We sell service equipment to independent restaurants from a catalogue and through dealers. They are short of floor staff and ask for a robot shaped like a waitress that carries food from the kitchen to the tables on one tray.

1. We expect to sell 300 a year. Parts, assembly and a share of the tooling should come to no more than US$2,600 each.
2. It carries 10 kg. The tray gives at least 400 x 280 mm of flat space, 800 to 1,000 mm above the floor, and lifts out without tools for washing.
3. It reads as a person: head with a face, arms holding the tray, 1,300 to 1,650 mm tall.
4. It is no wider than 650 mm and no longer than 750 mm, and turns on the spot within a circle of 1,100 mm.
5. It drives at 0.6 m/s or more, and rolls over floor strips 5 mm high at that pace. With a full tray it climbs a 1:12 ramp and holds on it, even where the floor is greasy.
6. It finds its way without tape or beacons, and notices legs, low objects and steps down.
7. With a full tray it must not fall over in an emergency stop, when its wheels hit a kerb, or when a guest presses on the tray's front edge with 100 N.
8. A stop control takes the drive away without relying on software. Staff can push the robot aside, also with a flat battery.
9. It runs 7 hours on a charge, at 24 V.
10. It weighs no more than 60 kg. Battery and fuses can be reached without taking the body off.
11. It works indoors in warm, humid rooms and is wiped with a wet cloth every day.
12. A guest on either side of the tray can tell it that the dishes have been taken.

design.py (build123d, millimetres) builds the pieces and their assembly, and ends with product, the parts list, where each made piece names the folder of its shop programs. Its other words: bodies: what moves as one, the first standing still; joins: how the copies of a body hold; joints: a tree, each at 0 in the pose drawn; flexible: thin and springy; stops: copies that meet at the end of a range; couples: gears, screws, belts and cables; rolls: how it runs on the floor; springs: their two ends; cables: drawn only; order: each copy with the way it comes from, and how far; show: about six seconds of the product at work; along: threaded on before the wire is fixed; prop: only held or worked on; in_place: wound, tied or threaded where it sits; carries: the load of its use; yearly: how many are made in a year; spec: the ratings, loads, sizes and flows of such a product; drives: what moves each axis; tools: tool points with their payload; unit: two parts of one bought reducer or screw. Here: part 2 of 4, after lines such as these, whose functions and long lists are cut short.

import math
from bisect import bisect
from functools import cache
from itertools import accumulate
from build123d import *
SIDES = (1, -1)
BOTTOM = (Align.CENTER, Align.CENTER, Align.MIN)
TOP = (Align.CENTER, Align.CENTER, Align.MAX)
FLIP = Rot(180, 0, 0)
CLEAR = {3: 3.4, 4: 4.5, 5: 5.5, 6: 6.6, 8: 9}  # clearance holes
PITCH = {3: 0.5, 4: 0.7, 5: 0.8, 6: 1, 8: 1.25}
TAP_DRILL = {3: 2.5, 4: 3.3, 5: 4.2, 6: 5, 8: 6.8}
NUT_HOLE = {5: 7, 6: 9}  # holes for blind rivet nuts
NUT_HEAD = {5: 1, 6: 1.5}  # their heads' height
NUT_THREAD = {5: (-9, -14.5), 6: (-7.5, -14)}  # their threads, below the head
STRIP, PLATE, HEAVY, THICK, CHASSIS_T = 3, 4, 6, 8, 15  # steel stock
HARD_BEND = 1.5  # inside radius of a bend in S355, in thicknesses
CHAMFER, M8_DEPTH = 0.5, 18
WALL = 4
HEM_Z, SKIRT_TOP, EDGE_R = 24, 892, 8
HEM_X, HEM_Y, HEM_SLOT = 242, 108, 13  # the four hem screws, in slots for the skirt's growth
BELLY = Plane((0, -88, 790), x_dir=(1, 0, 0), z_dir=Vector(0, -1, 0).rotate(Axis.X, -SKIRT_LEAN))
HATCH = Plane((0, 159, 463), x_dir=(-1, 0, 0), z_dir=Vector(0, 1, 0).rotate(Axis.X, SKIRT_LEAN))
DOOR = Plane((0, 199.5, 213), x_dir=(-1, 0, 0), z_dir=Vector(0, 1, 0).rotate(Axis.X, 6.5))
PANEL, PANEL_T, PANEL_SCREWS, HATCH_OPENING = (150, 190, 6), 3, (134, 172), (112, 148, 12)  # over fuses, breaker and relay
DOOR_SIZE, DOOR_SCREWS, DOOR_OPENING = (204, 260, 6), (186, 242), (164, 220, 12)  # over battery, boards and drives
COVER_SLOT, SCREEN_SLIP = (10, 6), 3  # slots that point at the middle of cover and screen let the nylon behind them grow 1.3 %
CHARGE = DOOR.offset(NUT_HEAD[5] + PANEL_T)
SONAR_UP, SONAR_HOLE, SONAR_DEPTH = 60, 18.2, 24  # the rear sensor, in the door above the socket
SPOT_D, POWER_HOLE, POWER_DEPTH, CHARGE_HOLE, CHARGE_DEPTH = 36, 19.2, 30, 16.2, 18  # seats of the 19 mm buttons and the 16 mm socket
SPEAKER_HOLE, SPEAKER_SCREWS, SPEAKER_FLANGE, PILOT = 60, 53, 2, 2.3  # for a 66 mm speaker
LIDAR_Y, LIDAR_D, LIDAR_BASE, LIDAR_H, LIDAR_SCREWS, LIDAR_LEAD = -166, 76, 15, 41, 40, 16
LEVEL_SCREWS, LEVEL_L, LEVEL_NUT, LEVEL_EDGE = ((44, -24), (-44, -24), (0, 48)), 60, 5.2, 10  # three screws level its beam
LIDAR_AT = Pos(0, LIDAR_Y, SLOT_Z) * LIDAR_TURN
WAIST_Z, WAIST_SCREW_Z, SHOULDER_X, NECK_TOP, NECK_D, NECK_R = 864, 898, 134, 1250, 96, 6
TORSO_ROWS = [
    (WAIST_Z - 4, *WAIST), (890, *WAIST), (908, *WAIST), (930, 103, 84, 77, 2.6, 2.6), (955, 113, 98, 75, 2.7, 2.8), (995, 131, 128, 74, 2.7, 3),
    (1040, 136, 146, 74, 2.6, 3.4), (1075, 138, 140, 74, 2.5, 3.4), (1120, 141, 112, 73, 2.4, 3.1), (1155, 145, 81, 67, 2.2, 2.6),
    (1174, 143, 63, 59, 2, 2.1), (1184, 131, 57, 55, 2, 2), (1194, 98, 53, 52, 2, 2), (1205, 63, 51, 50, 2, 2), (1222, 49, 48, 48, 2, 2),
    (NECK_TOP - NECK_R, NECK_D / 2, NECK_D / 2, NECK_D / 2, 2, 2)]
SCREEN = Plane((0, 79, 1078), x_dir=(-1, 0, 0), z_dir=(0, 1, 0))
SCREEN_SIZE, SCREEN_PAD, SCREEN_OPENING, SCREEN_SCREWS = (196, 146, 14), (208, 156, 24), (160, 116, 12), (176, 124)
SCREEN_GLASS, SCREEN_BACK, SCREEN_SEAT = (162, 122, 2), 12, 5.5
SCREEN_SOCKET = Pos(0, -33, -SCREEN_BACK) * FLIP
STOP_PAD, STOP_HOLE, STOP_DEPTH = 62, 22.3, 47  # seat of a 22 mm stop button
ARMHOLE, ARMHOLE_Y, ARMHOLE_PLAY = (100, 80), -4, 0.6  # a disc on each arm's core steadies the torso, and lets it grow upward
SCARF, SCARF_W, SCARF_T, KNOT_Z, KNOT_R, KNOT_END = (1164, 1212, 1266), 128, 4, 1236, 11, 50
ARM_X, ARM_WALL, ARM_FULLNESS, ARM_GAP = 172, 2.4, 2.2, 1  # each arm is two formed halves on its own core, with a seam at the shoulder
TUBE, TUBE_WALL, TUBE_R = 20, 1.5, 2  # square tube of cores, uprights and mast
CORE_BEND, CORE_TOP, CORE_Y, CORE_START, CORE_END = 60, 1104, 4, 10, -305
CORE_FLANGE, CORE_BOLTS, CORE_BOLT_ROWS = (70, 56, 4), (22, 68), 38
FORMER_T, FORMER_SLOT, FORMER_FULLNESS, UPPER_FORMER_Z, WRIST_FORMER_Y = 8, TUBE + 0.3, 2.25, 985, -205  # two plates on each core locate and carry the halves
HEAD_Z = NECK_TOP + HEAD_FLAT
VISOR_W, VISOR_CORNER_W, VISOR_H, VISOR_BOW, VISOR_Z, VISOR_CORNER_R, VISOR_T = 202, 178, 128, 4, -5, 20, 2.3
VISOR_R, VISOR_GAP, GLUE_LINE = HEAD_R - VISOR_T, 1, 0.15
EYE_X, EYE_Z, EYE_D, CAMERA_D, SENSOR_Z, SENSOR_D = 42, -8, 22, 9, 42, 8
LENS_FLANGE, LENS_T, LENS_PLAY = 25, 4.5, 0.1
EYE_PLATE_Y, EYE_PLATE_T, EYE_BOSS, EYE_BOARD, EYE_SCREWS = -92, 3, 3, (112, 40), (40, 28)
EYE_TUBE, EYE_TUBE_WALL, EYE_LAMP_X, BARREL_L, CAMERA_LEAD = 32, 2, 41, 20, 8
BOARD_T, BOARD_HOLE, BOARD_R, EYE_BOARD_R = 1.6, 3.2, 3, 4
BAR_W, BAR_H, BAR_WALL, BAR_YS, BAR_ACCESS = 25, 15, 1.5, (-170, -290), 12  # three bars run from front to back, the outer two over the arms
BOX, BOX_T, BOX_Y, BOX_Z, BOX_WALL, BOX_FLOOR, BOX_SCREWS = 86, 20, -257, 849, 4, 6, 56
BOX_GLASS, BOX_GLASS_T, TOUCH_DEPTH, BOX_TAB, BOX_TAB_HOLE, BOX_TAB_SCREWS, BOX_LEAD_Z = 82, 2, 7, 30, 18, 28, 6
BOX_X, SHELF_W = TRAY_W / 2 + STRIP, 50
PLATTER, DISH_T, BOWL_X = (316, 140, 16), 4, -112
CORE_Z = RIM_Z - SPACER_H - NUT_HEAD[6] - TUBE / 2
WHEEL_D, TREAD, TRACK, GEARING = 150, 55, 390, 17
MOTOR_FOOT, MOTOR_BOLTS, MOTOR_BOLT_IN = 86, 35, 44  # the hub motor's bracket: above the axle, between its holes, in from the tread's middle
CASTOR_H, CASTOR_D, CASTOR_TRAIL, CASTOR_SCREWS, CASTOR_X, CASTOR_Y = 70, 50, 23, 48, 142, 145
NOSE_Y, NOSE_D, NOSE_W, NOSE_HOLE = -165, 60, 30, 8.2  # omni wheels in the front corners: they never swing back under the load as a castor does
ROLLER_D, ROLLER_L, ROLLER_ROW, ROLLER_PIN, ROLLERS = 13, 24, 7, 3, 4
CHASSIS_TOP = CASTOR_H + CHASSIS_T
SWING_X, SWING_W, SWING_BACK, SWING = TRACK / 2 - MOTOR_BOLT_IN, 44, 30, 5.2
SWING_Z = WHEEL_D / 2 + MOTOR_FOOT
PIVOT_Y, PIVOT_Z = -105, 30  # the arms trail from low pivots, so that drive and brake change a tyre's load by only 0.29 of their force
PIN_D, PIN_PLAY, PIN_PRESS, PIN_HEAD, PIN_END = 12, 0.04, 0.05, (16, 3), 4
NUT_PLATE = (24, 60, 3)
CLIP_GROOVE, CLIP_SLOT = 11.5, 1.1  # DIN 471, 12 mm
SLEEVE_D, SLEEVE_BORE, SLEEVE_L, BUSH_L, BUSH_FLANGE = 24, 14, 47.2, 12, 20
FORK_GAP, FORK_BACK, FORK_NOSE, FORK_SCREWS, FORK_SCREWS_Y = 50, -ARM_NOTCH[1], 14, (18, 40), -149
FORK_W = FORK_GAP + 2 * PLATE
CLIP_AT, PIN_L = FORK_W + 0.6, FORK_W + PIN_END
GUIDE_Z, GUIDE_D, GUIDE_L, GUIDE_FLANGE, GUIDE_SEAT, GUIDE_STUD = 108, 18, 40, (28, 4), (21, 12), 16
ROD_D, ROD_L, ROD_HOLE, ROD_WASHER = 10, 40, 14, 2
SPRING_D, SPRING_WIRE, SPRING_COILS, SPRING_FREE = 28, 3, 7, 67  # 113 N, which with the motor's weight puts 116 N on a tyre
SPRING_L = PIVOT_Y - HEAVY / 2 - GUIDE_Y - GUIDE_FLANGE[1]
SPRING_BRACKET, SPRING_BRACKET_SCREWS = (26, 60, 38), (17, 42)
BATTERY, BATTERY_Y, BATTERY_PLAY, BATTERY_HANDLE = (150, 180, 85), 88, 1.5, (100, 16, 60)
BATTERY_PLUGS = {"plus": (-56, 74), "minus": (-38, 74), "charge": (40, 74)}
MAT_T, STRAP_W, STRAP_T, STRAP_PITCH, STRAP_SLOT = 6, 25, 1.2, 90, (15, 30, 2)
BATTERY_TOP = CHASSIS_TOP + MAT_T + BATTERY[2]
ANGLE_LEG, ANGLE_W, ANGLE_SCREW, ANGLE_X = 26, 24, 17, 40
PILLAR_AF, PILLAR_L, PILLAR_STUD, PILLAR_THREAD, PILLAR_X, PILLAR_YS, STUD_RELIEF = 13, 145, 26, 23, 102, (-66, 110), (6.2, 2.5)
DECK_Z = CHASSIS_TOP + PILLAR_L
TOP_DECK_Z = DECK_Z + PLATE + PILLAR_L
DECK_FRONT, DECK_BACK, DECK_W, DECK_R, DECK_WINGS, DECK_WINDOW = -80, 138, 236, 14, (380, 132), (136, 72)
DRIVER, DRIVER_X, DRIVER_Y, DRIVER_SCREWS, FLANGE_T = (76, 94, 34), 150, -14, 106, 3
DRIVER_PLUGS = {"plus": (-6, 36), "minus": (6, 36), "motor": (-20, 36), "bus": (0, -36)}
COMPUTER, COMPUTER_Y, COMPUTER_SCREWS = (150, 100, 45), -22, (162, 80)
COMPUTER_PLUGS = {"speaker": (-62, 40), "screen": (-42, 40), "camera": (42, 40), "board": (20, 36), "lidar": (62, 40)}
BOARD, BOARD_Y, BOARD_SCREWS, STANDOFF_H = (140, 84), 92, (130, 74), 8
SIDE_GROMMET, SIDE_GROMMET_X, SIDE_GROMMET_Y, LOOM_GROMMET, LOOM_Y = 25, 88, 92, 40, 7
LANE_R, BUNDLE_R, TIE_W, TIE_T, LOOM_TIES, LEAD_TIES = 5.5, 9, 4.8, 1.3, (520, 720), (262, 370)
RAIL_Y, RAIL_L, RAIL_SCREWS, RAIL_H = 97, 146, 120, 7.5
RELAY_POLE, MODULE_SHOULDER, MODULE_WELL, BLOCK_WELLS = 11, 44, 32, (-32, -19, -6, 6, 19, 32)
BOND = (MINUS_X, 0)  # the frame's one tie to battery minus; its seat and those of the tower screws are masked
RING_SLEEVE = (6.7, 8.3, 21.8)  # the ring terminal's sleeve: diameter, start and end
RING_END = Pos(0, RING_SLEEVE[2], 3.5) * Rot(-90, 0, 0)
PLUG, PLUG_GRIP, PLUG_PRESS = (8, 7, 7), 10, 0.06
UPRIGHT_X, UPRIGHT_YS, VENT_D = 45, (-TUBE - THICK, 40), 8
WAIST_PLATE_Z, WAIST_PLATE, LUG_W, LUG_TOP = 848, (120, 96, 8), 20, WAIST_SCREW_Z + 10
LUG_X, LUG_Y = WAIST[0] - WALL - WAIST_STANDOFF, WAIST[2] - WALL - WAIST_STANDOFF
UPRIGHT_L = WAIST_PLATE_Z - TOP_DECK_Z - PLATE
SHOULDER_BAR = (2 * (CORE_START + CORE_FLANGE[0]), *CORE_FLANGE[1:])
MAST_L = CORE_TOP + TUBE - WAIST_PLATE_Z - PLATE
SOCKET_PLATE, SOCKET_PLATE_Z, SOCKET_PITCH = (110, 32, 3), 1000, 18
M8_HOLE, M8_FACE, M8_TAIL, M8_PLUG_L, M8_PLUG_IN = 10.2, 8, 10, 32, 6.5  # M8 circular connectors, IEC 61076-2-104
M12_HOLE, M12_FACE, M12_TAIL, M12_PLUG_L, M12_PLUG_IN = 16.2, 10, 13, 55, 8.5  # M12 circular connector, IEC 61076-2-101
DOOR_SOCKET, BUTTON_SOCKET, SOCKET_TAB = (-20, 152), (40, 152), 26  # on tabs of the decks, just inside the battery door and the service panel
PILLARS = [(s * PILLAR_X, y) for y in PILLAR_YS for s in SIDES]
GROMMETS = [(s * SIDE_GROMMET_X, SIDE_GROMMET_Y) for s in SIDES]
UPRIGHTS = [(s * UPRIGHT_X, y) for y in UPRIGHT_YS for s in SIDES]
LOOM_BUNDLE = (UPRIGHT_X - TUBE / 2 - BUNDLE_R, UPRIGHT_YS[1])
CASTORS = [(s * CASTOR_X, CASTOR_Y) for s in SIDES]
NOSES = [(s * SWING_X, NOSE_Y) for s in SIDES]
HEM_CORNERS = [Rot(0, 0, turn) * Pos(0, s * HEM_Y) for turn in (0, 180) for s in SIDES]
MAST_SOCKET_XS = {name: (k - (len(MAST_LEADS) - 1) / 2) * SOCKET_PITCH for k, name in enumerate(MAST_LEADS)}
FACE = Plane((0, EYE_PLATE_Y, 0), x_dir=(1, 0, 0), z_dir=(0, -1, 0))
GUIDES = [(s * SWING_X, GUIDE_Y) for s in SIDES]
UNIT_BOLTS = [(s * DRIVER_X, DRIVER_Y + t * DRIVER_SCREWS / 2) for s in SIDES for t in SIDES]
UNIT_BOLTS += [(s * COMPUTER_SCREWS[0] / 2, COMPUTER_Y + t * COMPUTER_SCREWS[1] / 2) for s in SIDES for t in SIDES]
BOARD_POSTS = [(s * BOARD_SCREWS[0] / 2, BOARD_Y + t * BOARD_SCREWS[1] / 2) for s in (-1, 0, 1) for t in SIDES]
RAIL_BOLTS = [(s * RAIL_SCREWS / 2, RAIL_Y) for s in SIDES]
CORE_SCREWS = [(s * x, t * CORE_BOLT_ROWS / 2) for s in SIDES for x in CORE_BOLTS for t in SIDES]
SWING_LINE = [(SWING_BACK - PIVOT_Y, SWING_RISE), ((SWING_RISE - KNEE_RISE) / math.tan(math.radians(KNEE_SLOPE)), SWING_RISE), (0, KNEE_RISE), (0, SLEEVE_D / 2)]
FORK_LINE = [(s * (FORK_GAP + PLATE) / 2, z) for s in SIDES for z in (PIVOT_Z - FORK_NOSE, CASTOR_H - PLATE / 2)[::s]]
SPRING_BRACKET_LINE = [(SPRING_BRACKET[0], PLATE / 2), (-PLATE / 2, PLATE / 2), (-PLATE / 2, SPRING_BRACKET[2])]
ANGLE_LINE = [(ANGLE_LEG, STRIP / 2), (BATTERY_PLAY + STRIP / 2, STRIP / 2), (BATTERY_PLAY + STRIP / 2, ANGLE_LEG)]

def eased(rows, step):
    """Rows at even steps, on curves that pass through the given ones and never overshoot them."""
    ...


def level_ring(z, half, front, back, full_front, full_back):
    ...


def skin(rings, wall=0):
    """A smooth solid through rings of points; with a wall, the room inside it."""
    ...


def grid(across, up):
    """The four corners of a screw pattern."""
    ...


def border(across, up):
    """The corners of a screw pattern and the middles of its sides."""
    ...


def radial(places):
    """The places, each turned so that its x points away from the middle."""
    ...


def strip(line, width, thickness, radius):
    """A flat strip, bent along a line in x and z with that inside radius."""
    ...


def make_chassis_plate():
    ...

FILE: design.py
def make_pivot_fork():
    """Hangs under the chassis, with a nose wheel in front and a swing arm's pivot behind; y and z are the robot's."""
    with BuildPart() as part:
        add(strip(FORK_LINE, 2 * (FORK_NOSE - NOSE_Y), PLATE, PLATE))
        with BuildSketch(Plane.YZ) as cheeks:
            front, back, low, neck = NOSE_Y - FORK_NOSE, PIVOT_Y + FORK_NOSE, PIVOT_Z - FORK_NOSE, CASTOR_H - 3 * PLATE
            Polygon((front, CASTOR_H), (front, low), (back, low), (back, PIVOT_Z + FORK_NOSE), (FORK_BACK, neck), (FORK_BACK, CASTOR_H), align=None)
            fillet(cheeks.vertices().group_by(Axis.Y)[0], FORK_NOSE)
            for place, d in (((PIVOT_Y, PIVOT_Z), PIN_D), ((NOSE_Y, NOSE_D / 2), NOSE_HOLE)):
                with Locations(place):
                    Circle(d / 2, mode=Mode.SUBTRACT)
        extrude(amount=FORK_GAP, both=True, mode=Mode.INTERSECT)
        with Locations([Pos(0, FORK_SCREWS_Y, CASTOR_H) * p for p in grid(*FORK_SCREWS)]):
            Hole(CLEAR[6] / 2)
    return part.part


def make_swing_arm():
    """x runs backward from the pivot; the spring presses on the upright leg."""
    with BuildPart() as part:
        add(strip(SWING_LINE, SWING_W, HEAVY, HARD_BEND * HEAVY))
        with Locations([(s * MOTOR_BOLTS / 2 - PIVOT_Y, 0, SWING_Z - PIVOT_Z) for s in SIDES]):
            Hole(CLEAR[8] / 2)
        with Locations(Pos(0, 0, GUIDE_Z - PIVOT_Z) * Rot(0, 90, 0)):
            Hole(ROD_HOLE / 2)
    return part.part


def make_spring_bracket():
    """x runs backward from the face that the spring guide stands on."""
    with BuildPart() as part:
        add(strip(SPRING_BRACKET_LINE, SPRING_BRACKET[1], PLATE, PLATE))
        fillet(part.edges().filter_by(Axis.X).group_by(Axis.Z)[-1], 12)
        with Locations([(SPRING_BRACKET_SCREWS[0], t * SPRING_BRACKET_SCREWS[1] / 2) for t in SIDES]):
            Hole(CLEAR[6] / 2)
        with Locations(Pos(0, 0, GUIDE_Z - CHASSIS_TOP) * Rot(0, 90, 0)):
            Hole(CLEAR[8] / 2)
    return part.part


def make_motor_nut_plate():
    """Lies under the foot of the motor's bracket, where no spanner fits; tapped M8."""
    with BuildPart() as part:
        with BuildSketch():
            RectangleRounded(*NUT_PLATE)
            with GridLocations(0, MOTOR_BOLTS, 1, 2):
                Circle(8 / 2, mode=Mode.SUBTRACT)
        extrude(amount=THICK)
    return part.part


def make_pivot_sleeve():
    with BuildPart() as part:
        Cylinder(SLEEVE_D / 2, SLEEVE_L)
        Hole(SLEEVE_BORE / 2)
        chamfer(part.edges().filter_by(GeomType.CIRCLE), CHAMFER)
    return part.part


def make_pivot_pin():
    """The knurled seat under the head is pressed into the fork's inner cheek, so that the bushes do the turning."""
    with BuildPart() as part:
        Cylinder(PIN_HEAD[0] / 2, PIN_HEAD[1], align=TOP)
        Cylinder((PIN_D - PIN_PLAY) / 2, PIN_L, align=BOTTOM)
        chamfer(part.edges().group_by(Axis.Z)[-1], CHAMFER)
        Cylinder((PIN_D + PIN_PRESS) / 2, PLATE, align=BOTTOM)
        with Locations((0, 0, CLIP_AT)):
            Cylinder(PIN_D, CLIP_SLOT, align=BOTTOM, mode=Mode.SUBTRACT)
            Cylinder(CLIP_GROOVE / 2, CLIP_SLOT, align=BOTTOM)
    return part.part


def make_spring_guide():
    """Its flange keeps the spring captive on the swing arm and bears on the spring bracket, at z = 0; M8 stud at one end, M8 hole in the other."""
    with BuildPart() as part:
        Cylinder(GUIDE_D / 2, GUIDE_L, align=TOP)
        Cylinder(GUIDE_SEAT[0] / 2, GUIDE_SEAT[1], align=TOP)
        chamfer([part.edges().group_by(Axis.Z)[k].sort_by(SortBy.LENGTH)[-1] for k in (0, 2)], CHAMFER)
        Cylinder(GUIDE_FLANGE[0] / 2, GUIDE_FLANGE[1], align=TOP)
        Cylinder(STUD_RELIEF[0] / 2, STUD_RELIEF[1], align=BOTTOM)
        with Locations((0, 0, STUD_RELIEF[1])):
            Cylinder(8 / 2, GUIDE_STUD - STUD_RELIEF[1], align=BOTTOM)
        chamfer(part.edges().group_by(Axis.Z)[-1], 1)
        with Locations(Pos(0, 0, -GUIDE_L) * Rot(180, 0, 0)):
            Hole(8 / 2, M8_DEPTH)
            Hole(TAP_DRILL[8] / 2, M8_DEPTH + 4)
    return part.part


def make_suspension_spring():
    with BuildPart() as part:
        Cylinder(SPRING_D / 2, SPRING_L, align=BOTTOM)
        Hole(SPRING_D / 2 - SPRING_WIRE)
    return part.part


def make_battery_mat():
    with BuildPart() as part:
        with BuildSketch():
            RectangleRounded(*BATTERY[:2], 4)
        extrude(amount=MAT_T)
    return part.part


def make_battery_angle():
    with BuildPart() as part:
        add(strip(ANGLE_LINE, ANGLE_W, STRIP, STRIP))
        with Locations((ANGLE_SCREW, 0)):
            Hole(CLEAR[6] / 2)
    return part.part


# ---------------------------------------------------------------- decks, tower and arm cores

def make_pillar():
    """Hexagon bar with an M8 stud below and an M8 hole above."""
    with BuildPart() as part:
        with BuildSketch():
            RegularPolygon(PILLAR_AF / 2, 6, major_radius=False)
        extrude(amount=PILLAR_L)
        Cylinder(STUD_RELIEF[0] / 2, STUD_RELIEF[1], align=TOP)
        with Locations((0, 0, -STUD_RELIEF[1])):
            Cylinder(8 / 2, PILLAR_STUD - STUD_RELIEF[1], align=TOP)
        chamfer(part.edges().group_by(Axis.Z)[0], 1)
        with Locations((0, 0, PILLAR_L)):
            Hole(8 / 2, PILLAR_THREAD)
            Hole(TAP_DRILL[8] / 2, PILLAR_THREAD + 4)
    return part.part


def deck(socket, holes, wings=None):
    """A deck with its pillar holes, its side grommets and the tab of a socket; holes lists more by diameter."""
    with BuildPart() as part:
        with BuildSketch():
            with Locations((0, DECK_FRONT)):
                RectangleRounded(DECK_W, DECK_BACK - DECK_FRONT, DECK_R, align=(Align.CENTER, Align.MIN))
                if wings:
                    RectangleRounded(*wings, DECK_R, align=(Align.CENTER, Align.MIN))
            with Locations((socket[0], DECK_BACK)):
                SlotCenterToCenter(2 * (socket[1] - DECK_BACK), SOCKET_TAB, rotation=90)
            for d, places in [(CLEAR[8], PILLARS), (SIDE_GROMMET, GROMMETS), *holes.items()]:
                with Locations(places):
                    Circle(d / 2, mode=Mode.SUBTRACT)
        extrude(amount=PLATE)
    return part.part


def make_driver_deck():
    """Two wings carry the servo drivers, and a window lets air to the computer's underside."""
    with BuildPart() as part:
        add(deck(DOOR_SOCKET, {M12_HOLE: [DOOR_SOCKET], 4: UNIT_BOLTS, 3: BOARD_POSTS}, DECK_WINGS))
        with BuildSketch(Pos(0, COMPUTER_Y)):
            RectangleRounded(*DECK_WINDOW, DECK_R)
        extrude(amount=PLATE, mode=Mode.SUBTRACT)
    return part.part


def make_top_deck():
    return deck(BUTTON_SOCKET, {M8_HOLE: [BUTTON_SOCKET], LOOM_GROMMET: [(0, LOOM_Y)], VENT_D: UPRIGHTS, 4: RAIL_BOLTS, 5: [BOND]})


def square_tube(plane):
    with BuildSketch(plane) as section:
        RectangleRounded(TUBE, TUBE, TUBE_R)
        RectangleRounded(TUBE - 2 * TUBE_WALL, TUBE - 2 * TUBE_WALL, TUBE_R - TUBE_WALL, mode=Mode.SUBTRACT)
    return section.sketch


def make_upright():
    with BuildPart() as part:
        extrude(square_tube(Plane.XY), amount=UPRIGHT_L)
    return part.part


def make_mast_tube():
    with BuildPart() as part:
        extrude(square_tube(Plane.XY), amount=MAST_L)
    return part.part


def make_waist_plate():
    """Three lugs are bent up through the skirt's neck, and tapped M5."""
    with BuildPart() as part:
        with BuildSketch(Pos(0, sum(UPRIGHT_YS) / 2)):
            RectangleRounded(*WAIST_PLATE)
        extrude(amount=PLATE)
        for turn, reach in ((0, LUG_X), (180, LUG_X), (90, LUG_Y)):
            with Locations(Rot(0, 0, turn)):
                add(strip([(0, PLATE / 2), (reach - PLATE / 2, PLATE / 2), (reach - PLATE / 2, LUG_TOP - WAIST_PLATE_Z)], LUG_W, PLATE, HARD_BEND * PLATE))
                with Locations(Pos(reach, 0, WAIST_SCREW_Z - WAIST_PLATE_Z) * Rot(0, 90, 0)):
                    Cylinder(5 / 2, 3 * PLATE, mode=Mode.SUBTRACT)
        with Locations((0, LOOM_Y)):
            Hole(LOOM_GROMMET / 2)
        with Locations(UPRIGHTS):
            Hole(VENT_D / 2)
    return part.part


def make_shoulder_bar():
    with BuildPart() as part:
        with BuildSketch():
            RectangleRounded(*SHOULDER_BAR)
            with Locations(CORE_SCREWS):
                Circle(6 / 2, mode=Mode.SUBTRACT)
        extrude(amount=THICK)
    return part.part


def make_socket_plate():
    """Welded to the back of both mast tubes; y = 0 is the row of sockets."""
    with BuildPart() as part:
        with BuildSketch() as plate:
            with Locations((0, UPRIGHT_YS[0] + TUBE / 2)):
                Rectangle(*SOCKET_PLATE[:2], align=(Align.CENTER, Align.MIN))
            fillet(plate.vertices().group_by(Axis.Y)[-1], SOCKET_PLATE[2])
            with Locations([(x, 0) for x in MAST_SOCKET_XS.values()]):
                Circle(M8_HOLE / 2, mode=Mode.SUBTRACT)
        extrude(amount=STRIP)
    return part.part


def make_core_flange():
    """Welded along both edges of the core's front face; a row of screws above the tube and one below take the tray's moment."""
    with BuildPart() as part:
        with BuildSketch():
            RectangleRounded(*CORE_FLANGE)
            with Locations(grid(CORE_BOLTS[1] - CORE_BOLTS[0], CORE_BOLT_ROWS)):
                Circle(CLEAR[6] / 2, mode=Mode.SUBTRACT)
        extrude(amount=PLATE)
    return part.part


def arm_core(side):
    """Out from the mast, down the upper arm and forward into the hand."""
    start, shoulder, elbow = Vector(side * CORE_START, CORE_Y, CORE_TOP), Vector(side * ARM_X, CORE_Y, CORE_TOP), Vector(side * ARM_X, CORE_Y, CORE_Z)
    out, down, forward = Vector(side * CORE_BEND, 0, 0), Vector(0, 0, -CORE_BEND), Vector(0, -CORE_BEND, 0)
    with BuildPart() as part:
        with BuildLine() as path:
            Line(start, shoulder - out)
            TangentArc(shoulder - out, shoulder + down, tangent=out)
            Line(shoulder + down, elbow - down)
            TangentArc(elbow - down, elbow + forward, tangent=down)
            Line(elbow + forward, (side * ARM_X, CORE_END, CORE_Z))
        sweep(square_tube(Plane(start, x_dir=(0, 1, 0), z_dir=out)), path.line)
        with Locations([(side * ARM_X, y, CORE_Z) for y in BAR_YS]):
            Cylinder(NUT_HOLE[6] / 2, TUBE, align=BOTTOM, mode=Mode.SUBTRACT)
    return part.part


def make_left_arm_core():
    return arm_core(1)


def make_right_arm_core():
    return arm_core(-1)


def make_control_board():
    with BuildPart() as part:
        with BuildSketch():
            RectangleRounded(*BOARD, BOARD_R)
            with Locations([(x, y - BOARD_Y) for x, y in BOARD_POSTS]):
                Circle(BOARD_HOLE / 2, mode=Mode.SUBTRACT)
        extrude(amount=BOARD_T)
    return part.part


# ---------------------------------------------------------------- bought: the hub motor
# z runs outward along the axle from the middle of the tread, and y up to the bracket's foot.

def turned(*outline):
    """A round part from its half section, as (diameter, z)."""
    with BuildPart() as part:
        with BuildSketch(Plane.XZ):
            Polygon(*[(d / 2, z) for d, z in outline], align=None)
        revolve(axis=Axis.Z)
    return part.part


def ring(bore, outer, low, high):
    return turned((bore, low), (outer, low), (outer, high), (bore, high))


def ball_bearing(bore, outer, width, balls):
    race = (outer - bore) / 4
    with BuildPart() as part:
        add([ring(bore, bore + race * 1.2, 0, width), ring(outer - race * 1.2, outer, 0, width)])
        with Locations((0, 0, width / 2)):
            with PolarLocations((bore + outer) / 4, balls):
                Cylinder(race / 2, width / 2)
    return part.part


def make_motor_bracket():
    with BuildPart() as part:
        with BuildSketch(Plane.XY.offset(-67)):
            Circle(45)
            Rectangle(50, MOTOR_FOOT, align=(Align.CENTER, Align.MIN))
            Circle(31, mode=Mode.SUBTRACT)
        extrude(amount=10)
        with Locations((0, MOTOR_FOOT, -67)):
            Box(50, 6, 35, align=(Align.CENTER, Align.MAX, Align.MIN))
        fillet(part.edges().filter_by(Axis.X).group_by(Axis.Y)[-1].sort_by(Axis.Z)[0], 8)
        with Locations([Pos(s * MOTOR_BOLTS / 2, MOTOR_FOOT, -MOTOR_BOLT_IN) * Rot(90, 0, 0) for s in SIDES]):
            Cylinder(8.5 / 2, 14, mode=Mode.SUBTRACT)
    return part.part


def make_motor_cover():
    return turned((0, -79.4), (70, -79.4), (73, -78), (73, -67), (69, -67), (69, -77.4), (0, -77.4))


def make_motor_brake():
    return ring(12, 60, -70, -38)


def make_motor_encoder():
    return turned((12, -70), (34, -70), (34, -75), (0, -75), (0, -73), (12, -73))


def make_motor_case():
    return turned((62, -57), (80, -57), (80, -40), (86, -40), (86, -38), (104, -36), (104, 0), (96, 0), (96, -32), (34, -32), (34, -30), (26, -30), (26, -38), (62, -38))


def make_motor_stator():
    with BuildPart() as part:
        add(ring(58, 96, -26, -6))
        with BuildSketch(Plane.XY.offset(-16)):
            with PolarLocations(35, 12):
                Rectangle(14, 4)
        extrude(amount=12, both=True, mode=Mode.SUBTRACT)
    return part.part


def make_motor_rotor():
    """Shaft, magnet drum and first sun."""
    return turned((0, -72), (9.94, -72), (9.94, -26), (57, -26), (57, -6), (9.94, -6), (9.94, 37), (14, 37), (14, 45), (0, 45))


def make_motor_shield():
    return turned((26, 0), (104, 0), (104, 4), (66, 6), (60, 6), (60, 24), (48, 24), (48, 8), (26, 8))


def make_motor_planets():
    """Both stages' planets, the carrier between them and the second sun, without their teeth."""
    with BuildPart() as part:
        add([ring(11, 56, 34, 36), ring(11, 14, 25, 34)])
        for low, high, start in ((24, 34, 0), (36, 45, 60)):
            with Locations((0, 0, low)):
                with PolarLocations(19, 3, start):
                    Cylinder(11.5, high - low, align=BOTTOM)
    return part.part


def make_motor_ring_gear():
    return turned((62, 25), (74, 25), (74, 49), (0, 49), (0, 46), (62, 46))


def make_hub_seal():
    return turned((60, 7), (73, 7), (73, 9), (78.6, 10.4), (78.6, 11), (73, 11), (73, 13), (60, 13))


def make_inner_hub():
    with BuildPart() as part:
        add(turned((90, -54.2), (118, -54.2), (122, -50), (133, -42), (133, -TREAD / 2), (108, -TREAD / 2), (108, -39), (100.06, -39), (100.06, -50.3), (90, -50.3)))
        with Locations((0, 0, -42)):  # six screws close the hub
            with PolarLocations(60, 6, 30):
                Cylinder(6, 15, align=TOP, mode=Mode.SUBTRACT)
                Cylinder(4.25, 5, align=TOP)
    return part.part


def make_outer_hub():
    return turned((125, -TREAD / 2), (133, -TREAD / 2), (133, TREAD / 2), (130.5, TREAD / 2), (128, 34), (116, 36), (112, 43), (84, 44), (80.5, 52), (0, 52), (0, 49), (74, 49),
                  (74, 24.3), (78.06, 24.3), (78.06, 7), (86, 7), (86, 40), (108, 39), (125, 27))


def make_tyre():
    with BuildPart() as part:
        add(ring(133, WHEEL_D, -TREAD / 2, TREAD / 2))
        chamfer(part.edges().filter_by(GeomType.CIRCLE).group_by(SortBy.RADIUS)[-1], 1.5)
        add(ring(WHEEL_D - 4, WHEEL_D + 2, -1, 1), mode=Mode.SUBTRACT)
        with PolarLocations(WHEEL_D / 2, 24):  # herringbone tread
            with Locations([Pos(0, 0, s * 15) * Rot(s * 28, 0, 0) for s in SIDES]):
                Box(4, 2.5, 24, mode=Mode.SUBTRACT)
    return part.part


# ---------------------------------------------------------------- bought: castor, electrics and fasteners

def make_castor_plate():
    """z = 0 is the plate's top."""
    with BuildPart() as part:
        with BuildSketch():
            RectangleRounded(60, 60, 5)
            with Locations(grid(CASTOR_SCREWS, CASTOR_SCREWS)):
                Circle(6.2 / 2, mode=Mode.SUBTRACT)
        extrude(amount=-2)
        add(turned((0, -2), (29, -2), (37, -5.6), (8, -5.6), (8, -12.2), (11.6, -12.2), (7, -14), (0, -14)))  # upper race and king pin
    return part.part


def make_castor_fork():
    axle = Pos(0, CASTOR_TRAIL, CASTOR_D / 2 - CASTOR_H) * Rot(0, 90, 0)
    with BuildPart() as part:
        with BuildSketch(Plane.XZ):
            with Locations((0, -10 - CASTOR_H)):
                RectangleRounded(29, 2 * CASTOR_H, 5)
                RectangleRounded(25, 2 * CASTOR_H - 4, 3, mode=Mode.SUBTRACT)
        extrude(amount=CASTOR_D, both=True)
        with BuildSketch(Plane.YZ):
            Polygon((-20, -10), (-20, -18), (18, -52), (28, -52), (31, -45), (20, -10), align=None)
        extrude(amount=CASTOR_D, both=True, mode=Mode.INTERSECT)
        add(turned((0, -10), (40, -10), (37, -6), (0, -6)))  # lower race
        Cylinder(8.2 / 2, 30, mode=Mode.SUBTRACT)
        with Locations(axle):
            Cylinder(3, 29)
            with Locations((0, 0, 16), (0, 0, -16)):
                Cylinder(5, 3)
    return part.part


def make_castor_wheel():
    with BuildPart() as part:
        Cylinder(CASTOR_D / 2, 20)
        fillet(part.edges().filter_by(GeomType.CIRCLE), 3)
        with Locations((0, 0, 10), (0, 0, -10)):
            Cylinder(17, 12, mode=Mode.SUBTRACT)
        Cylinder(7.5, 24.6)
        Hole(6.2 / 2)
    return part.part


def roller_places():
    """Two staggered rows about z; each roller's own z lies along the rim, and the first of them along y."""
    return [Pos(0, 0, s * ROLLER_ROW) * Rot(0, 0, (k + (s < 0) / 2) * 360 / ROLLERS) * Pos((NOSE_D - ROLLER_D) / 2, 0) * Rot(90, 0, 0) for s in SIDES for k in range(ROLLERS)]


def make_nose_wheel():
    """The omni wheel's hub: two spiders, which hold the rollers' pins."""
    with BuildPart() as part:
        with Locations((0, 0, ROLLER_ROW), (0, 0, -ROLLER_ROW)):
            Cylinder(NOSE_D / 2 - 1.5, 8)
        Cylinder(11, NOSE_W - 1)
        with Locations(roller_places()):
            Box(ROLLER_D + 1, ROLLER_D, ROLLER_L + 0.6, mode=Mode.SUBTRACT)
            Cylinder(ROLLER_PIN / 2, ROLLER_L + 3)
        Hole(12.2 / 2)
    return part.part


def make_nose_roller():
    """A barrel whose side is part of the wheel's circle."""
    end = math.sqrt(NOSE_D**2 - ROLLER_L**2) / 2 - (NOSE_D - ROLLER_D) / 2
    with BuildPart() as part:
        with BuildSketch(Plane.XZ):
            with BuildLine():
                Polyline((end, ROLLER_L / 2), (ROLLER_PIN / 2 + 0.1, ROLLER_L / 2), (ROLLER_PIN / 2 + 0.1, -ROLLER_L / 2), (end, -ROLLER_L / 2))
                ThreePointArc((end, -ROLLER_L / 2), (ROLLER_D / 2, 0), (end, ROLLER_L / 2))
            make_face()
        revolve(axis=Axis.Z)
    return part.part


def sockets(places, level, grown=0):
    """A keyed socket at each place, flush with that level."""
    with BuildSketch(Plane.XY.offset(level)) as sketch:
        with Locations(*places):
            Rectangle(PLUG[0] + grown, PLUG[1])
            with Locations((0, PLUG[1] / 2)):
                Rectangle(2, 2)
    return sketch.sketch


def make_battery():
    with BuildPart() as part:
        Box(*BATTERY, align=BOTTOM)
        fillet(part.edges(), 4)
        with BuildSketch(Pos(0, BATTERY[1] / 2, BATTERY_HANDLE[2])):  # the handle that it is drawn out by
            RectangleRounded(BATTERY_HANDLE[0], 2 * BATTERY_HANDLE[1], 8)
            RectangleRounded(BATTERY_HANDLE[0] - 8, 2 * BATTERY_HANDLE[1] - 4, 5, mode=Mode.SUBTRACT)
        extrude(amount=8, both=True)
        extrude(sockets(BATTERY_PLUGS.values(), BATTERY[2]), amount=-PLUG[2], mode=Mode.SUBTRACT)
    return part.part


def make_battery_strap():
    """Round the pack and the chassis plate, whose underside is z = 0, with its buckle on top."""
    height = BATTERY_TOP - CASTOR_H
    with BuildSketch(Plane.XZ) as loop:
        Rectangle(BATTERY[0], height, align=(Align.CENTER, Align.MIN))
        fillet(loop.vertices().group_by(Axis.Y)[-1], 4)
    with BuildPart() as part:
        extrude(offset(loop.sketch, STRAP_T, mode=Mode.PRIVATE), amount=STRAP_W / 2, both=True)
        with Locations((0, 0, height)):
            Box(40, STRAP_W + 5, 10, align=BOTTOM)
        extrude(loop.sketch, amount=STRAP_W, both=True, mode=Mode.SUBTRACT)
    return part.part

def make_servo_driver():
    with BuildPart() as part:
        Box(DRIVER[0], DRIVER_SCREWS + 12, FLANGE_T, align=BOTTOM)
        Box(*DRIVER, align=BOTTOM)
        with GridLocations(0, DRIVER_SCREWS, 1, 2):
            Hole(CLEAR[4] / 2)
        with Locations((0, 0, DRIVER[2])):  # cooling fins
            with GridLocations(8, 0, 9, 1):
                Box(5, 50, 8, align=TOP, mode=Mode.SUBTRACT)
        extrude(sockets(DRIVER_PLUGS.values(), DRIVER[2]), amount=-PLUG[2], mode=Mode.SUBTRACT)
    return part.part


def make_computer():
    with BuildPart() as part:
        Box(COMPUTER_SCREWS[0] + 12, COMPUTER[1], FLANGE_T, align=BOTTOM)
        Box(*COMPUTER, align=BOTTOM)
        with Locations(grid(*COMPUTER_SCREWS)):
            Hole(CLEAR[4] / 2)
        with Locations((0, -15, COMPUTER[2])):  # cooling fins
            with GridLocations(9, 0, 16, 1):
                Box(6, 80, 10, align=TOP, mode=Mode.SUBTRACT)
        extrude(sockets(COMPUTER_PLUGS.values(), COMPUTER[2]), amount=-PLUG[2], mode=Mode.SUBTRACT)
    return part.part


def make_plug():
    """z = 0 is the socket's mouth."""
    with BuildPart() as part:
        extrude(sockets([(0, 0)], 0, PLUG_PRESS), amount=-PLUG[2])
        Box(PLUG[0] + 1, PLUG[1] + 3, PLUG_GRIP, align=BOTTOM)
    return part.part


def make_round_socket():
    """M8 socket for rear mounting; z = 0 is the panel's back. Each kind of lead has its own number of pins, which aren't drawn."""
    return turned((0, -M8_TAIL), (5, -M8_TAIL), (5, -7), (10, -7), (10, -2), (13, -2), (13, 0), (10, 0), (10, M8_FACE - 0.4), (9.2, M8_FACE), (8, M8_FACE), (8, 1), (0, 1))


def make_round_plug():
    """Moulded on its lead; z = 0 is the end of its thread."""
    return turned((0, 0), (7, 0), (8, 0.5), (8, M8_PLUG_IN), (10, M8_PLUG_IN), (10, 14), (9.4, 14), (9.4, M8_PLUG_L - 8), (6, M8_PLUG_L), (0, M8_PLUG_L))


def make_door_socket():
    """M12 socket for rear mounting; z = 0 is the panel's back. Its eight contacts aren't drawn."""
    return turned((0, -M12_TAIL), (8, -M12_TAIL), (8, -9), (14, -9), (14, -3), (20, -3), (20, 0), (16, 0), (16, M12_FACE - 0.6), (14.8, M12_FACE), (12, M12_FACE), (12, 1), (0, 1))


def make_door_plug():
    """z = 0 is the end of its thread."""
    return turned((0, 0), (11, 0), (12, 0.5), (12, M12_PLUG_IN), (20, M12_PLUG_IN), (20, 14), (19, 14), (19, M12_PLUG_L - 12), (12, M12_PLUG_L), (0, M12_PLUG_L))


def make_ring_terminal():
    """Its sleeve lies along y."""
    with BuildPart() as part:
        with BuildSketch():
            Circle(9.5 / 2)
            Rectangle(4.8, RING_SLEEVE[1] + 1, align=(Align.CENTER, Align.MIN))
            Circle(5.3 / 2, mode=Mode.SUBTRACT)
        extrude(amount=1)
        with Locations(RING_END):
            Cylinder(RING_SLEEVE[0] / 2, RING_SLEEVE[2] - RING_SLEEVE[1], align=TOP)
    return part.part


def make_sonar():
    return turned((0, 2), (21, 2), (22, 1), (22, 0), (18, 0), (18, -SONAR_DEPTH), (0, -SONAR_DEPTH))


def make_rail():
    """Top-hat rail EN 60715, 35 x 7.5."""
    with BuildPart() as part:
        with BuildSketch(Plane.YZ):
            half = [(13.5, 0), (13.5, RAIL_H - 1), (17.5, RAIL_H - 1), (17.5, RAIL_H), (12.5, RAIL_H), (12.5, 1)]
            Polygon(*half, *[(-y, z) for y, z in half[::-1]], align=None)
        extrude(amount=RAIL_L / 2, both=True)
        with GridLocations(RAIL_SCREWS, 0, 2, 1):
            Hole(CLEAR[4] / 2)
    return part.part


def rail_module(width, nose, wells):
    """A device for the 35 mm rail, whose face is z = 0; its terminals are wells in its shoulders."""
    with BuildPart() as part:
        with BuildSketch(Plane.YZ):
            half = [(17.5, 0), (17.5, -1), (15.5, -1), (15.5, -3), (40, -3), (40, MODULE_SHOULDER), (22.5, MODULE_SHOULDER), (22.5, MODULE_SHOULDER + nose)]
            Polygon(*(half if nose else half[:-2]), *[(-y, z) for y, z in (half if nose else half[:-2])[::-1]], align=None)
        extrude(amount=width / 2, both=True)
        with Locations([(x, y, MODULE_SHOULDER) for x, y in wells]):
            Hole(3, 8)
    return part.part


def make_breaker():
    with BuildPart() as part:
        add(rail_module(18, 18, [(0, s * MODULE_WELL) for s in SIDES]))
        with Locations(Pos(0, 0, MODULE_SHOULDER + 18) * Rot(30, 0, 0)):
            Box(12, 6, 18)
    return part.part


def make_fuse_holder():
    return rail_module(17.5, 14, [(0, s * MODULE_WELL) for s in SIDES])


def make_relay():
    return rail_module(36, 16, [(x, s * MODULE_WELL) for x in (-RELAY_POLE, 0, RELAY_POLE) for s in SIDES])


def make_terminal_block():
    return rail_module(14, 0, [(0, y) for y in BLOCK_WELLS])


def make_lidar_base():
    with BuildPart() as part:
        add(turned((0, 0), (LIDAR_D, 0), (LIDAR_D, LIDAR_BASE - 1), (LIDAR_D - 2, LIDAR_BASE), (20, LIDAR_BASE), (20, LIDAR_BASE + 10), (0, LIDAR_BASE + 10)))
        with Locations(grid(LIDAR_SCREWS, LIDAR_SCREWS)):
            Cylinder(3 / 2, 8, align=BOTTOM, mode=Mode.SUBTRACT)
        extrude(FLIP * sockets([(0, 0)], 0), amount=-PLUG[2], mode=Mode.SUBTRACT)
    return part.part


def make_lidar_rotor():
    return ring(20.1, 34, LIDAR_BASE + 0.1, LIDAR_BASE + 10.1)


def make_lidar_head():
    with BuildPart() as part:
        add(turned((34, LIDAR_BASE + 0.4), (LIDAR_D - 3, LIDAR_BASE + 0.4), (LIDAR_D - 5, LIDAR_H), (0, LIDAR_H), (0, LIDAR_BASE + 10.1), (34, LIDAR_BASE + 10.1)))
        fillet(part.edges().group_by(Axis.Z)[-1], 4)
        with Locations([Pos(s * 11, LIDAR_D / 2, LIDAR_BASE + 13) * Rot(90, 0, 0) for s in SIDES]):  # laser and receiver
            Cylinder(5, 16, mode=Mode.SUBTRACT)
    return part.part


def make_screen_housing():
    width, height, depth = SCREEN_SIZE
    with BuildPart() as part:
        with BuildSketch():
            RectangleRounded(width, height, 10)
        extrude(amount=depth)
        fillet(part.edges().group_by(Axis.Z)[-1], 2)
        Box(SCREEN_OPENING[0] - 12, SCREEN_OPENING[1] - 12, SCREEN_BACK, align=TOP)
        with Locations((0, 0, depth)):
            Box(SCREEN_GLASS[0] + 2, SCREEN_GLASS[1] + 2, SCREEN_GLASS[2], align=TOP, mode=Mode.SUBTRACT)
        for d, low, high in ((11, 0, NUT_HEAD[5]), (CLEAR[5], 0, depth), (10.5, SCREEN_SEAT, depth)):
            with BuildSketch(Plane.XY.offset(low)):
                with Locations(radial(grid(*SCREEN_SCREWS))):
                    SlotCenterToCenter(SCREEN_SLIP, d)
            extrude(amount=high - low, mode=Mode.SUBTRACT)
        extrude(SCREEN_SOCKET * sockets([(0, 0)], 0), amount=-PLUG[2], mode=Mode.SUBTRACT)
    return part.part


def make_screen_glass():
    with BuildPart() as part:
        Box(*SCREEN_GLASS, align=TOP)
    return part.part


def make_touch_panel():
    """Glass with its sensor board behind it; z = 0 is its face."""
    with BuildPart() as part:
        with BuildSketch():
            RectangleRounded(BOX_GLASS, BOX_GLASS, 3)
        extrude(amount=-BOX_GLASS_T)
        Box(60, 60, TOUCH_DEPTH, align=TOP)
    return part.part


def barrel(d, length=BARREL_L):
    """A camera or sensor in a round barrel; z = 0 is its window."""
    with BuildPart() as part:
        Cylinder((d - LENS_PLAY) / 2, length, align=TOP)
        chamfer(part.edges().filter_by(GeomType.CIRCLE), 0.4)
    return part.part


def make_speaker_frame():
    """z = 0 is the flange's face, on its gasket."""
    with BuildPart() as part:
        with BuildSketch():
            RectangleRounded(66, 66, 9)
            Circle(29, mode=Mode.SUBTRACT)
            with Locations(grid(SPEAKER_SCREWS, SPEAKER_SCREWS)):
                Circle(3.6 / 2, mode=Mode.SUBTRACT)
        extrude(amount=-SPEAKER_FLANGE)
        add(turned((58, -2), (60, -2), (51, -21), (43, -21), (43, -24), (45, -24), (45, -32), (43, -32), (43, -35), (0, -35), (0, -20), (49, -20)))
    return part.part


def make_speaker_cone():
    return turned((58, -1), (53, 1), (48, -1), (19, -16), (0, -13), (0, -13.5), (19, -16.6), (48, -1.6), (53, 0.4), (58, -1.6))


def make_stop_body():
    with BuildPart() as part:
        add(turned((18.3, 11), (28, 11), (29.5, 10), (29.5, 0), (22, 0), (22, -13), (17, -13), (17, -15), (17.8, -15), (16.6, -18), (14.6, -18), (14.6, -8), (0, -8),
                   (0, 5), (18.3, 5)))
        with Locations((0, 0, -13)):  # four catches for the contact block
            with PolarLocations(8, 4):
                Box(6, 3, 6, align=TOP, mode=Mode.SUBTRACT)
    return part.part


def make_stop_head():
    with BuildPart() as part:
        add(turned((0, 10.2), (18, 10.2), (18, 20), (40, 20), (40, 39), (0, 39)))
        fillet(part.edges().group_by(Axis.Z)[-1], 9)
    return part.part


def make_stop_contacts():
    with BuildPart() as part:
        with Locations((0, 0, -13)):
            Box(29.5, 29.5, 6, align=TOP)
            with GridLocations(10, 0, 2, 1):
                Box(9.7, 40, STOP_DEPTH - 13, align=TOP)
        add(turned((0, -13), (17.1, -13), (17.1, -14.95), (18.4, -14.95), (18.4, -18.5), (0, -18.5)), mode=Mode.SUBTRACT)
    return part.part


def make_power_button_body():
    return turned((14.7, 2), (20.4, 2), (22, 1.2), (22, 0), (19, 0), (19, -16), (17, -16), (17, -POWER_DEPTH), (0, -POWER_DEPTH), (0, -3.1), (14.7, -3.1))


def make_power_button_cap():
    return turned((0, -0.5), (14.5, -0.5), (14.5, 2), (14, 2.3), (0, 2.3))


def make_charge_socket():
    with BuildPart() as part:
        add(turned((13.2, 3), (19, 3), (20, 2), (20, 0), (16, 0), (16, -12), (13, -12), (13, -CHARGE_DEPTH), (0, -CHARGE_DEPTH), (0, -7), (13.2, -7)))
        with Locations((0, 0, -7)):  # plus, minus, and the pin that the charger's plug ties to minus
            with PolarLocations(3.8, 3, -90):
                Cylinder(1, 8, align=BOTTOM)
        with Locations((0, 6.6, -7)):  # key
            Box(2.2, 2, 8, align=BOTTOM)
    return part.part


def make_nut(d, flats, height):
    with BuildPart() as part:
        with BuildSketch():
            RegularPolygon(flats / 2, 6, major_radius=False)
            Circle(d / 2, mode=Mode.SUBTRACT)
        extrude(amount=height)
    return part.part


def make_lock_nut():
    """ISO 7040, M8."""
    with BuildPart() as part:
        add([make_nut(8, 13, 6.8), turned((8, 6.8), (12.2, 6.8), (10.4, 9.2), (8, 9.2))])
    return part.part


def make_flange_nut(d):
    """DIN 6923."""
    flats, flange = {5: (8, 11.8), 8: (13, 17.9)}[d]
    with BuildPart() as part:
        add([make_nut(d, flats, d), turned((d, 0), (flange, 0), (flange, 1), (flats, 2), (d, 2))])
    return part.part


def screw(d, length, head, socket):
    """A screw with a hexagon socket; head is its half section from the rim inward."""
    height = head[-1][1]
    with BuildPart() as part:
        add(turned((0, -length), (d - 1, -length), (d, 0.5 - length), (d, 0), *head, (0, height)))
        with BuildSketch(Plane.XY.offset(height)):
            RegularPolygon(socket / 2, 6, major_radius=False)
        extrude(amount=-0.55 * height, mode=Mode.SUBTRACT)
    return part.part


def make_cap_screw(d, length):
    """ISO 4762."""
    head, socket = {3: (5.5, 2.5), 5: (8.5, 4), 6: (10, 5), 8: (13, 6)}[d]
    return screw(d, length, [(head, 0), (head, 0.9 * d), (0.9 * head, d)], socket)


def make_button_screw(d, length):
    """ISO 7380."""
    head, socket = {4: (7.6, 2.5), 5: (9.5, 3), 6: (10.5, 4)}[d]
    return screw(d, length, [(head, 0), (head, 0.08 * d), (0.9 * head, 0.22 * d), (0.72 * head, 0.41 * d), (0.46 * head, 0.55 * d)], socket)


def make_flange_screw(length):
    """ISO 7380-2, M5."""
    return screw(5, length, [(11.8, 0), (11.8, 1), (8.5, 1), (6.8, 2.1), (4.4, 2.75)], 3)


def make_levelling_screw():
    """ISO 4017, M6."""
    with BuildPart() as part:
        with BuildSketch():
            RegularPolygon(10 / 2, 6, major_radius=False)
        extrude(amount=4)
        add(turned((0, -LEVEL_L), (5, -LEVEL_L), (6, 0.5 - LEVEL_L), (6, 0), (0, 0)))
    return part.part


def make_tapping_screw(length):
    with BuildPart() as part:
        add(turned((0, -length), (0.6, -length), (2.9, 2.3 - length), (2.9, 0), (5.5, 0), (5.5, 1.4), (3.6, 2.4), (0, 2.4)))
        with Locations(Pos(0, 0, 2.4), Pos(0, 0, 2.4) * Rot(0, 0, 90)):
            Box(3, 0.7, 1.4, align=TOP, mode=Mode.SUBTRACT)
    return part.part


def make_shoulder_screw():
    """ISO 7379; z = 0 is the shoulder's end, and the head stands up."""
    with BuildPart() as part:
        add(turned((0, -13), (6.5, -13), (8, -12.2), (8, -2.8), (6.25, -2.8), (6.25, 0), (ROD_D, 0), (ROD_D, ROD_L), (16, ROD_L), (16, ROD_L + 7), (0, ROD_L + 7)))
        with BuildSketch(Plane.XY.offset(ROD_L + 7)):
            RegularPolygon(5 / 2, 6, major_radius=False)
        extrude(amount=-4.2, mode=Mode.SUBTRACT)
    return part.part


def make_rivet_nut(d):
    head, neck, (start, end) = {5: 10, 6: 13}[d], d + 0.6 * (d - 4), NUT_THREAD[d]
    return turned((neck, NUT_HEAD[d]), (head, NUT_HEAD[d]), (head, 0), (NUT_HOLE[d] - 0.1, 0), (NUT_HOLE[d] - 0.1, end), (d, end), (d, start), (neck, start))


def make_spacer(bore, outer, length):
    with BuildPart() as part:
        Cylinder(outer / 2, length, align=BOTTOM)
        chamfer(part.edges().filter_by(GeomType.CIRCLE), 0.2)
        Hole(bore / 2)
        chamfer(part.edges().filter_by(GeomType.CIRCLE).sort_by(SortBy.RADIUS)[:2], 0.15)
    return part.part


def make_standoff(d, flats, height, stud):
    relief = 1.5 * PITCH[d]
    with BuildPart() as part:
        add([make_nut(d, flats, height), turned((0, 1.5), (d, 1.5), (d, 0), (0.8 * d, 0), (0.8 * d, -relief), (d, -relief), (d, -stud), (0, -stud))])
    return part.part


def make_bush():
    return turned((PIN_D, 1), (BUSH_FLANGE, 1), (BUSH_FLANGE, 0), (SLEEVE_BORE, 0), (SLEEVE_BORE, 1.6 - BUSH_L), (SLEEVE_BORE - 0.4, 1 - BUSH_L), (PIN_D, 1 - BUSH_L))


def make_circlip():
    """DIN 471, 12 x 1."""
    with BuildPart() as part:
        with BuildSketch():
            with Locations((0, 0.4)):
                Circle(CLIP_GROOVE / 2 + 1.4)
            with Locations((3.4, -6.3), (-3.4, -6.3)):
                Circle(2.2)
            Circle(CLIP_GROOVE / 2, mode=Mode.SUBTRACT)
            Rectangle(3.3, 10, align=(Align.CENTER, Align.MAX), mode=Mode.SUBTRACT)
            with Locations((3.6, -6.6), (-3.6, -6.6)):
                Circle(0.85, mode=Mode.SUBTRACT)
        extrude(amount=1)
    return part.part


def make_grommet(hole):
    """Snap bushing for a 4 mm panel, whose underside is z = 0."""
    bore, body, flange = hole - 2.6, hole - 0.2, hole + 3
    with BuildPart() as part:
        add(turned((bore, -5), (body - 0.6, -5), (hole + 0.8, -0.5), (hole + 0.8, 0), (body, 0), (body, PLATE), (flange, PLATE), (flange, PLATE + 1.6), (bore + 1.6, PLATE + 1.6), (bore, PLATE + 0.8)))
        with Locations((0, 0, PLATE - 0.5)):
            with PolarLocations(hole / 2, 8):
                Box(6, 1.5, 12, align=TOP, mode=Mode.SUBTRACT)
    return part.part


def cable_tie(post, bundle):
    """Drawn round a post's section and the cables beside it, with its head on the far side of the cables."""
    with BuildSketch() as loop:
        add(post)
        with Locations(bundle):
            Circle(BUNDLE_R)
        make_hull()
    with BuildPart() as part:
        extrude(offset(loop.sketch, TIE_T, mode=Mode.PRIVATE), amount=TIE_W / 2, both=True)
        with Locations(Plane(bundle + bundle.normalized() * BUNDLE_R, x_dir=(0, 0, 1), z_dir=bundle)):
            Box(7.9, 8, 5.6, align=BOTTOM)
        extrude(loop.sketch, amount=TIE_W, both=True, mode=Mode.SUBTRACT)
    return part.part


def make_loom_tie():
    return cable_tie(RectangleRounded(TUBE, TUBE, TUBE_R), Vector(LOOM_BUNDLE) - Vector(UPRIGHTS[2]))


def make_lead_tie():
    return cable_tie(RegularPolygon(PILLAR_AF / 2, 6, major_radius=False), Vector(GROMMETS[0]) - Vector(PILLARS[2]))


def make_scarf():
    """Lies on the neck, and ends in a point on the chest; without its folds."""
    tip, side, top = SCARF
    rings = [level_ring(*row) for row in eased(TORSO_ROWS, 7) if row[0] > tip - 15] + [level_ring(z, *TORSO_ROWS[-1][1:]) for z in (NECK_TOP, top + 1)]
    with BuildPart() as part:
        add(skin(rings, -SCARF_T))
        add(skin(rings, -0.1), mode=Mode.SUBTRACT)
        with BuildSketch(Plane.XZ) as front:
            Polygon((0, tip), (SCARF_W / 2, side), (SCARF_W / 2, top), (-SCARF_W / 2, top), (-SCARF_W / 2, side), align=None)
            fillet(front.vertices().sort_by(Axis.Y)[0], 12)
        extrude(amount=100, both=True, mode=Mode.INTERSECT)
        with Locations((0, 0, side)):
            Box(200, 100, 100, align=(Align.CENTER, Align.MIN, Align.MAX), mode=Mode.SUBTRACT)
        with Locations((0, 0, top)):  # it lies against the head's blend
            Cone(NECK_D / 2 - 1, NECK_D / 2 + 3, 11, align=TOP, mode=Mode.SUBTRACT)
        with Locations((0, NECK_D / 2 + KNOT_R + 1, KNOT_Z)):  # the knot at the nape, and its two ends
            Sphere(KNOT_R)
            with Locations([Plane((0, 0, 0), z_dir=(2 * s, 1, -1.5)).offset(KNOT_R / 2) for s in SIDES]):
                Cone(KNOT_R - 3, 2, KNOT_END, align=BOTTOM)
    return part.part


def make_platter():
    length, width, height = PLATTER
    with BuildPart() as part:
        for floor, mode in ((0, Mode.ADD), (DISH_T, Mode.SUBTRACT)):
            with BuildSketch(Plane.XY.offset(height)):
                RectangleRounded(length - 3 * floor, width - 3 * floor, 56 - 1.5 * floor)
            extrude(amount=floor - height, taper=48, mode=mode)
    return part.part


def make_sauce_bowl():
    return turned((0, 0), (38, 0), (52, 12), (60, 38), (55, 38), (48, 14), (36, DISH_T), (0, DISH_T))


# ---------------------------------------------------------------- where the pieces stand

HEAD = Pos(0, 0, HEAD_Z)
AXLES = [Plane((s * TRACK / 2, 0, WHEEL_D / 2), x_dir=(0, s, 0), z_dir=(s, 0, 0)).location for s in SIDES]
PIVOTS = [Pos(s * SWING_X, PIVOT_Y, PIVOT_Z) for s in SIDES]
PIVOT_ENDS = [pivot * Rot(0, t * 90, 0) for pivot in PIVOTS for t in SIDES]
PINS = [pivot * Rot(0, s * 90, 0) * Pos(0, 0, -FORK_W / 2) for pivot, s in zip(PIVOTS, SIDES)]
MOTOR_HOLES = [(s * SWING_X, t * MOTOR_BOLTS / 2) for s in SIDES for t in SIDES]
NOSE_AXLES = [Pos(x, y, NOSE_D / 2) * Rot(0, 0, 90 - s * 90) * Rot(0, 90, 0) for (x, y), s in zip(NOSES, SIDES)]
NOSE_ROLLERS = [axle * p for axle in NOSE_AXLES for p in roller_places()]
BOXES = [Plane((s * BOX_X, BOX_Y, BOX_Z), x_dir=(0, s, 0), z_dir=(s, 0, 0)).location for s in SIDES]
DECK_TOP, TOP_DECK_TOP = DECK_Z + PLATE, TOP_DECK_Z + PLATE
DRIVERS = [Pos(s * DRIVER_X, DRIVER_Y, DECK_TOP) for s in SIDES]
COMPUTER_AT = Pos(0, COMPUTER_Y, DECK_TOP)
BOARD_AT = Pos(0, BOARD_Y, DECK_TOP + STANDOFF_H)
EYE_BOARD_AT = HEAD * FACE.location * Pos(0, EYE_Z, -EYE_BOSS - BOARD_T)
CAMERA_AT, SENSOR_AT = (HEAD * Plane.XZ.offset(math.sqrt((VISOR_R + VISOR_T) ** 2 - z**2) - 1).location * Pos(0, z) for z in (EYE_Z, SENSOR_Z))
SPEAKER_AT = BELLY.offset(-WALL).location
RAIL_TOP = TOP_DECK_TOP + RAIL_H
GUIDE_SEATS = [Pos(x, y, GUIDE_Z) * Rot(90, 0, 0) for x, y in GUIDES]
RODS = [seat * Pos(0, 0, -GUIDE_L) * FLIP for seat in GUIDE_SEATS]
LIDAR_FEET = [LIDAR_AT * p * FLIP for p in grid(LIDAR_SCREWS, LIDAR_SCREWS)]
BOND_AT, DOOR_SOCKET_AT, BUTTON_SOCKET_AT = Pos(*BOND, TOP_DECK_TOP), Pos(*DOOR_SOCKET, DECK_Z), Pos(*BUTTON_SOCKET, TOP_DECK_Z)
DRIVER_SOCKETS = [{name: driver * Pos(*at, DRIVER[2]) for name, at in DRIVER_PLUGS.items()} for driver in DRIVERS]
COMPUTER_SOCKETS = {name: COMPUTER_AT * Pos(*at, COMPUTER[2]) for name, at in COMPUTER_PLUGS.items()}
BATTERY_SOCKETS = {name: Pos(x, BATTERY_Y + y, BATTERY_TOP) for name, (x, y) in BATTERY_PLUGS.items()}
LIDAR_SOCKET, SCREEN_SOCKET_AT = LIDAR_AT * FLIP, SCREEN.location * SCREEN_SOCKET
UNIT_SOCKETS = {"Battery-1": BATTERY_SOCKETS, "Servo driver-1": DRIVER_SOCKETS[0], "Servo driver-2": DRIVER_SOCKETS[1], "Computer-1": COMPUTER_SOCKETS,
                "Lidar base-1": {"lidar": LIDAR_SOCKET}, "Screen housing-1": {"screen": SCREEN_SOCKET_AT}}
SOCKETS = [(unit, place) for unit, places in UNIT_SOCKETS.items() for place in places.values()]
MAST_SOCKETS = {name: Pos(x, 0, SOCKET_PLATE_Z) for name, x in MAST_SOCKET_XS.items()}
BOX_SOCKETS = [box * Pos(0, BOX_LEAD_Z) * FLIP for box in BOXES]
ROUND_SOCKETS = [(p, STRIP) for p in (*MAST_SOCKETS.values(), *BOX_SOCKETS)] + [(BUTTON_SOCKET_AT, PLATE)]
SHOULDER = Plane((0, -TUBE / 2, CORE_TOP), x_dir=(-1, 0, 0), z_dir=(0, 1, 0)).location
UPPER_FORMERS = [Plane((s * ARM_X, CORE_Y, UPPER_FORMER_Z), x_dir=(s, 0, 0), z_dir=(0, 0, s)).offset(-FORMER_T / 2).location for s in SIDES]
WRIST_FORMERS = [Plane((s * ARM_X, WRIST_FORMER_Y, CORE_Z), x_dir=(s, 0, 0), z_dir=(0, -s, 0)).offset(-FORMER_T / 2).location for s in SIDES]
DISCS = [Plane.YZ.location * Pos(ARMHOLE_Y, CORE_TOP, s * (SHOULDER_X - FORMER_T / 2) - FORMER_T / 2) for s in SIDES]
SONAR_AT = CHARGE.location * Pos(0, SONAR_UP)
HEM_NUTS = [corner * Pos(HEM_X, 0, HEM_Z) * FLIP for corner in HEM_CORNERS]
COVER_NUTS = [HATCH.location * p for p in border(*PANEL_SCREWS)] + [DOOR.location * p for p in border(*DOOR_SCREWS)]
SCREEN_NUTS = [SCREEN.location * p for p in grid(*SCREEN_SCREWS)]


def at(places, z, turn=Location()):
    return [Pos(x, y, z) * turn for x, y in places]


if __name__ == "__main__":
    m3x6, m3x8, m5x25, m5x20 = make_cap_screw(3, 6), make_cap_screw(3, 8), make_cap_screw(5, 25), make_button_screw(5, 20)
    m4x6, m4x8, m4x10 = (make_button_screw(4, length) for length in (6, 8, 10))
    m6x8, m6x40 = make_button_screw(6, 8), make_button_screw(6, 40)
    m6x10, m6x12, m6x16 = (make_cap_screw(6, length) for length in (10, 12, 16))
    m8x16, m8x20, m8x70, m8_nut = make_cap_screw(8, 16), make_cap_screw(8, 20), make_cap_screw(8, 70), make_lock_nut()
    m5_rivet_nut, m6_rivet_nut = make_rivet_nut(5), make_rivet_nut(6)
    pillar, tyre, rotor_bearing, roller = make_pillar(), make_tyre(), ball_bearing(10, 26, 8, 7), make_nose_roller()
    assembly = Compound(children=[
        Pos(0, 0, CASTOR_H) * make_chassis_plate(),  # Chassis plate-1
        *[p * make_castor_plate() for p in at(CASTORS, CASTOR_H)],  # Castor plate
        *[p * make_castor_fork() for p in at(CASTORS, CASTOR_H)],  # Castor fork
        *[p * make_castor_wheel() for p in at(CASTORS, CASTOR_D / 2, Pos(0, CASTOR_TRAIL) * Rot(0, 90, 0))],  # Castor wheel
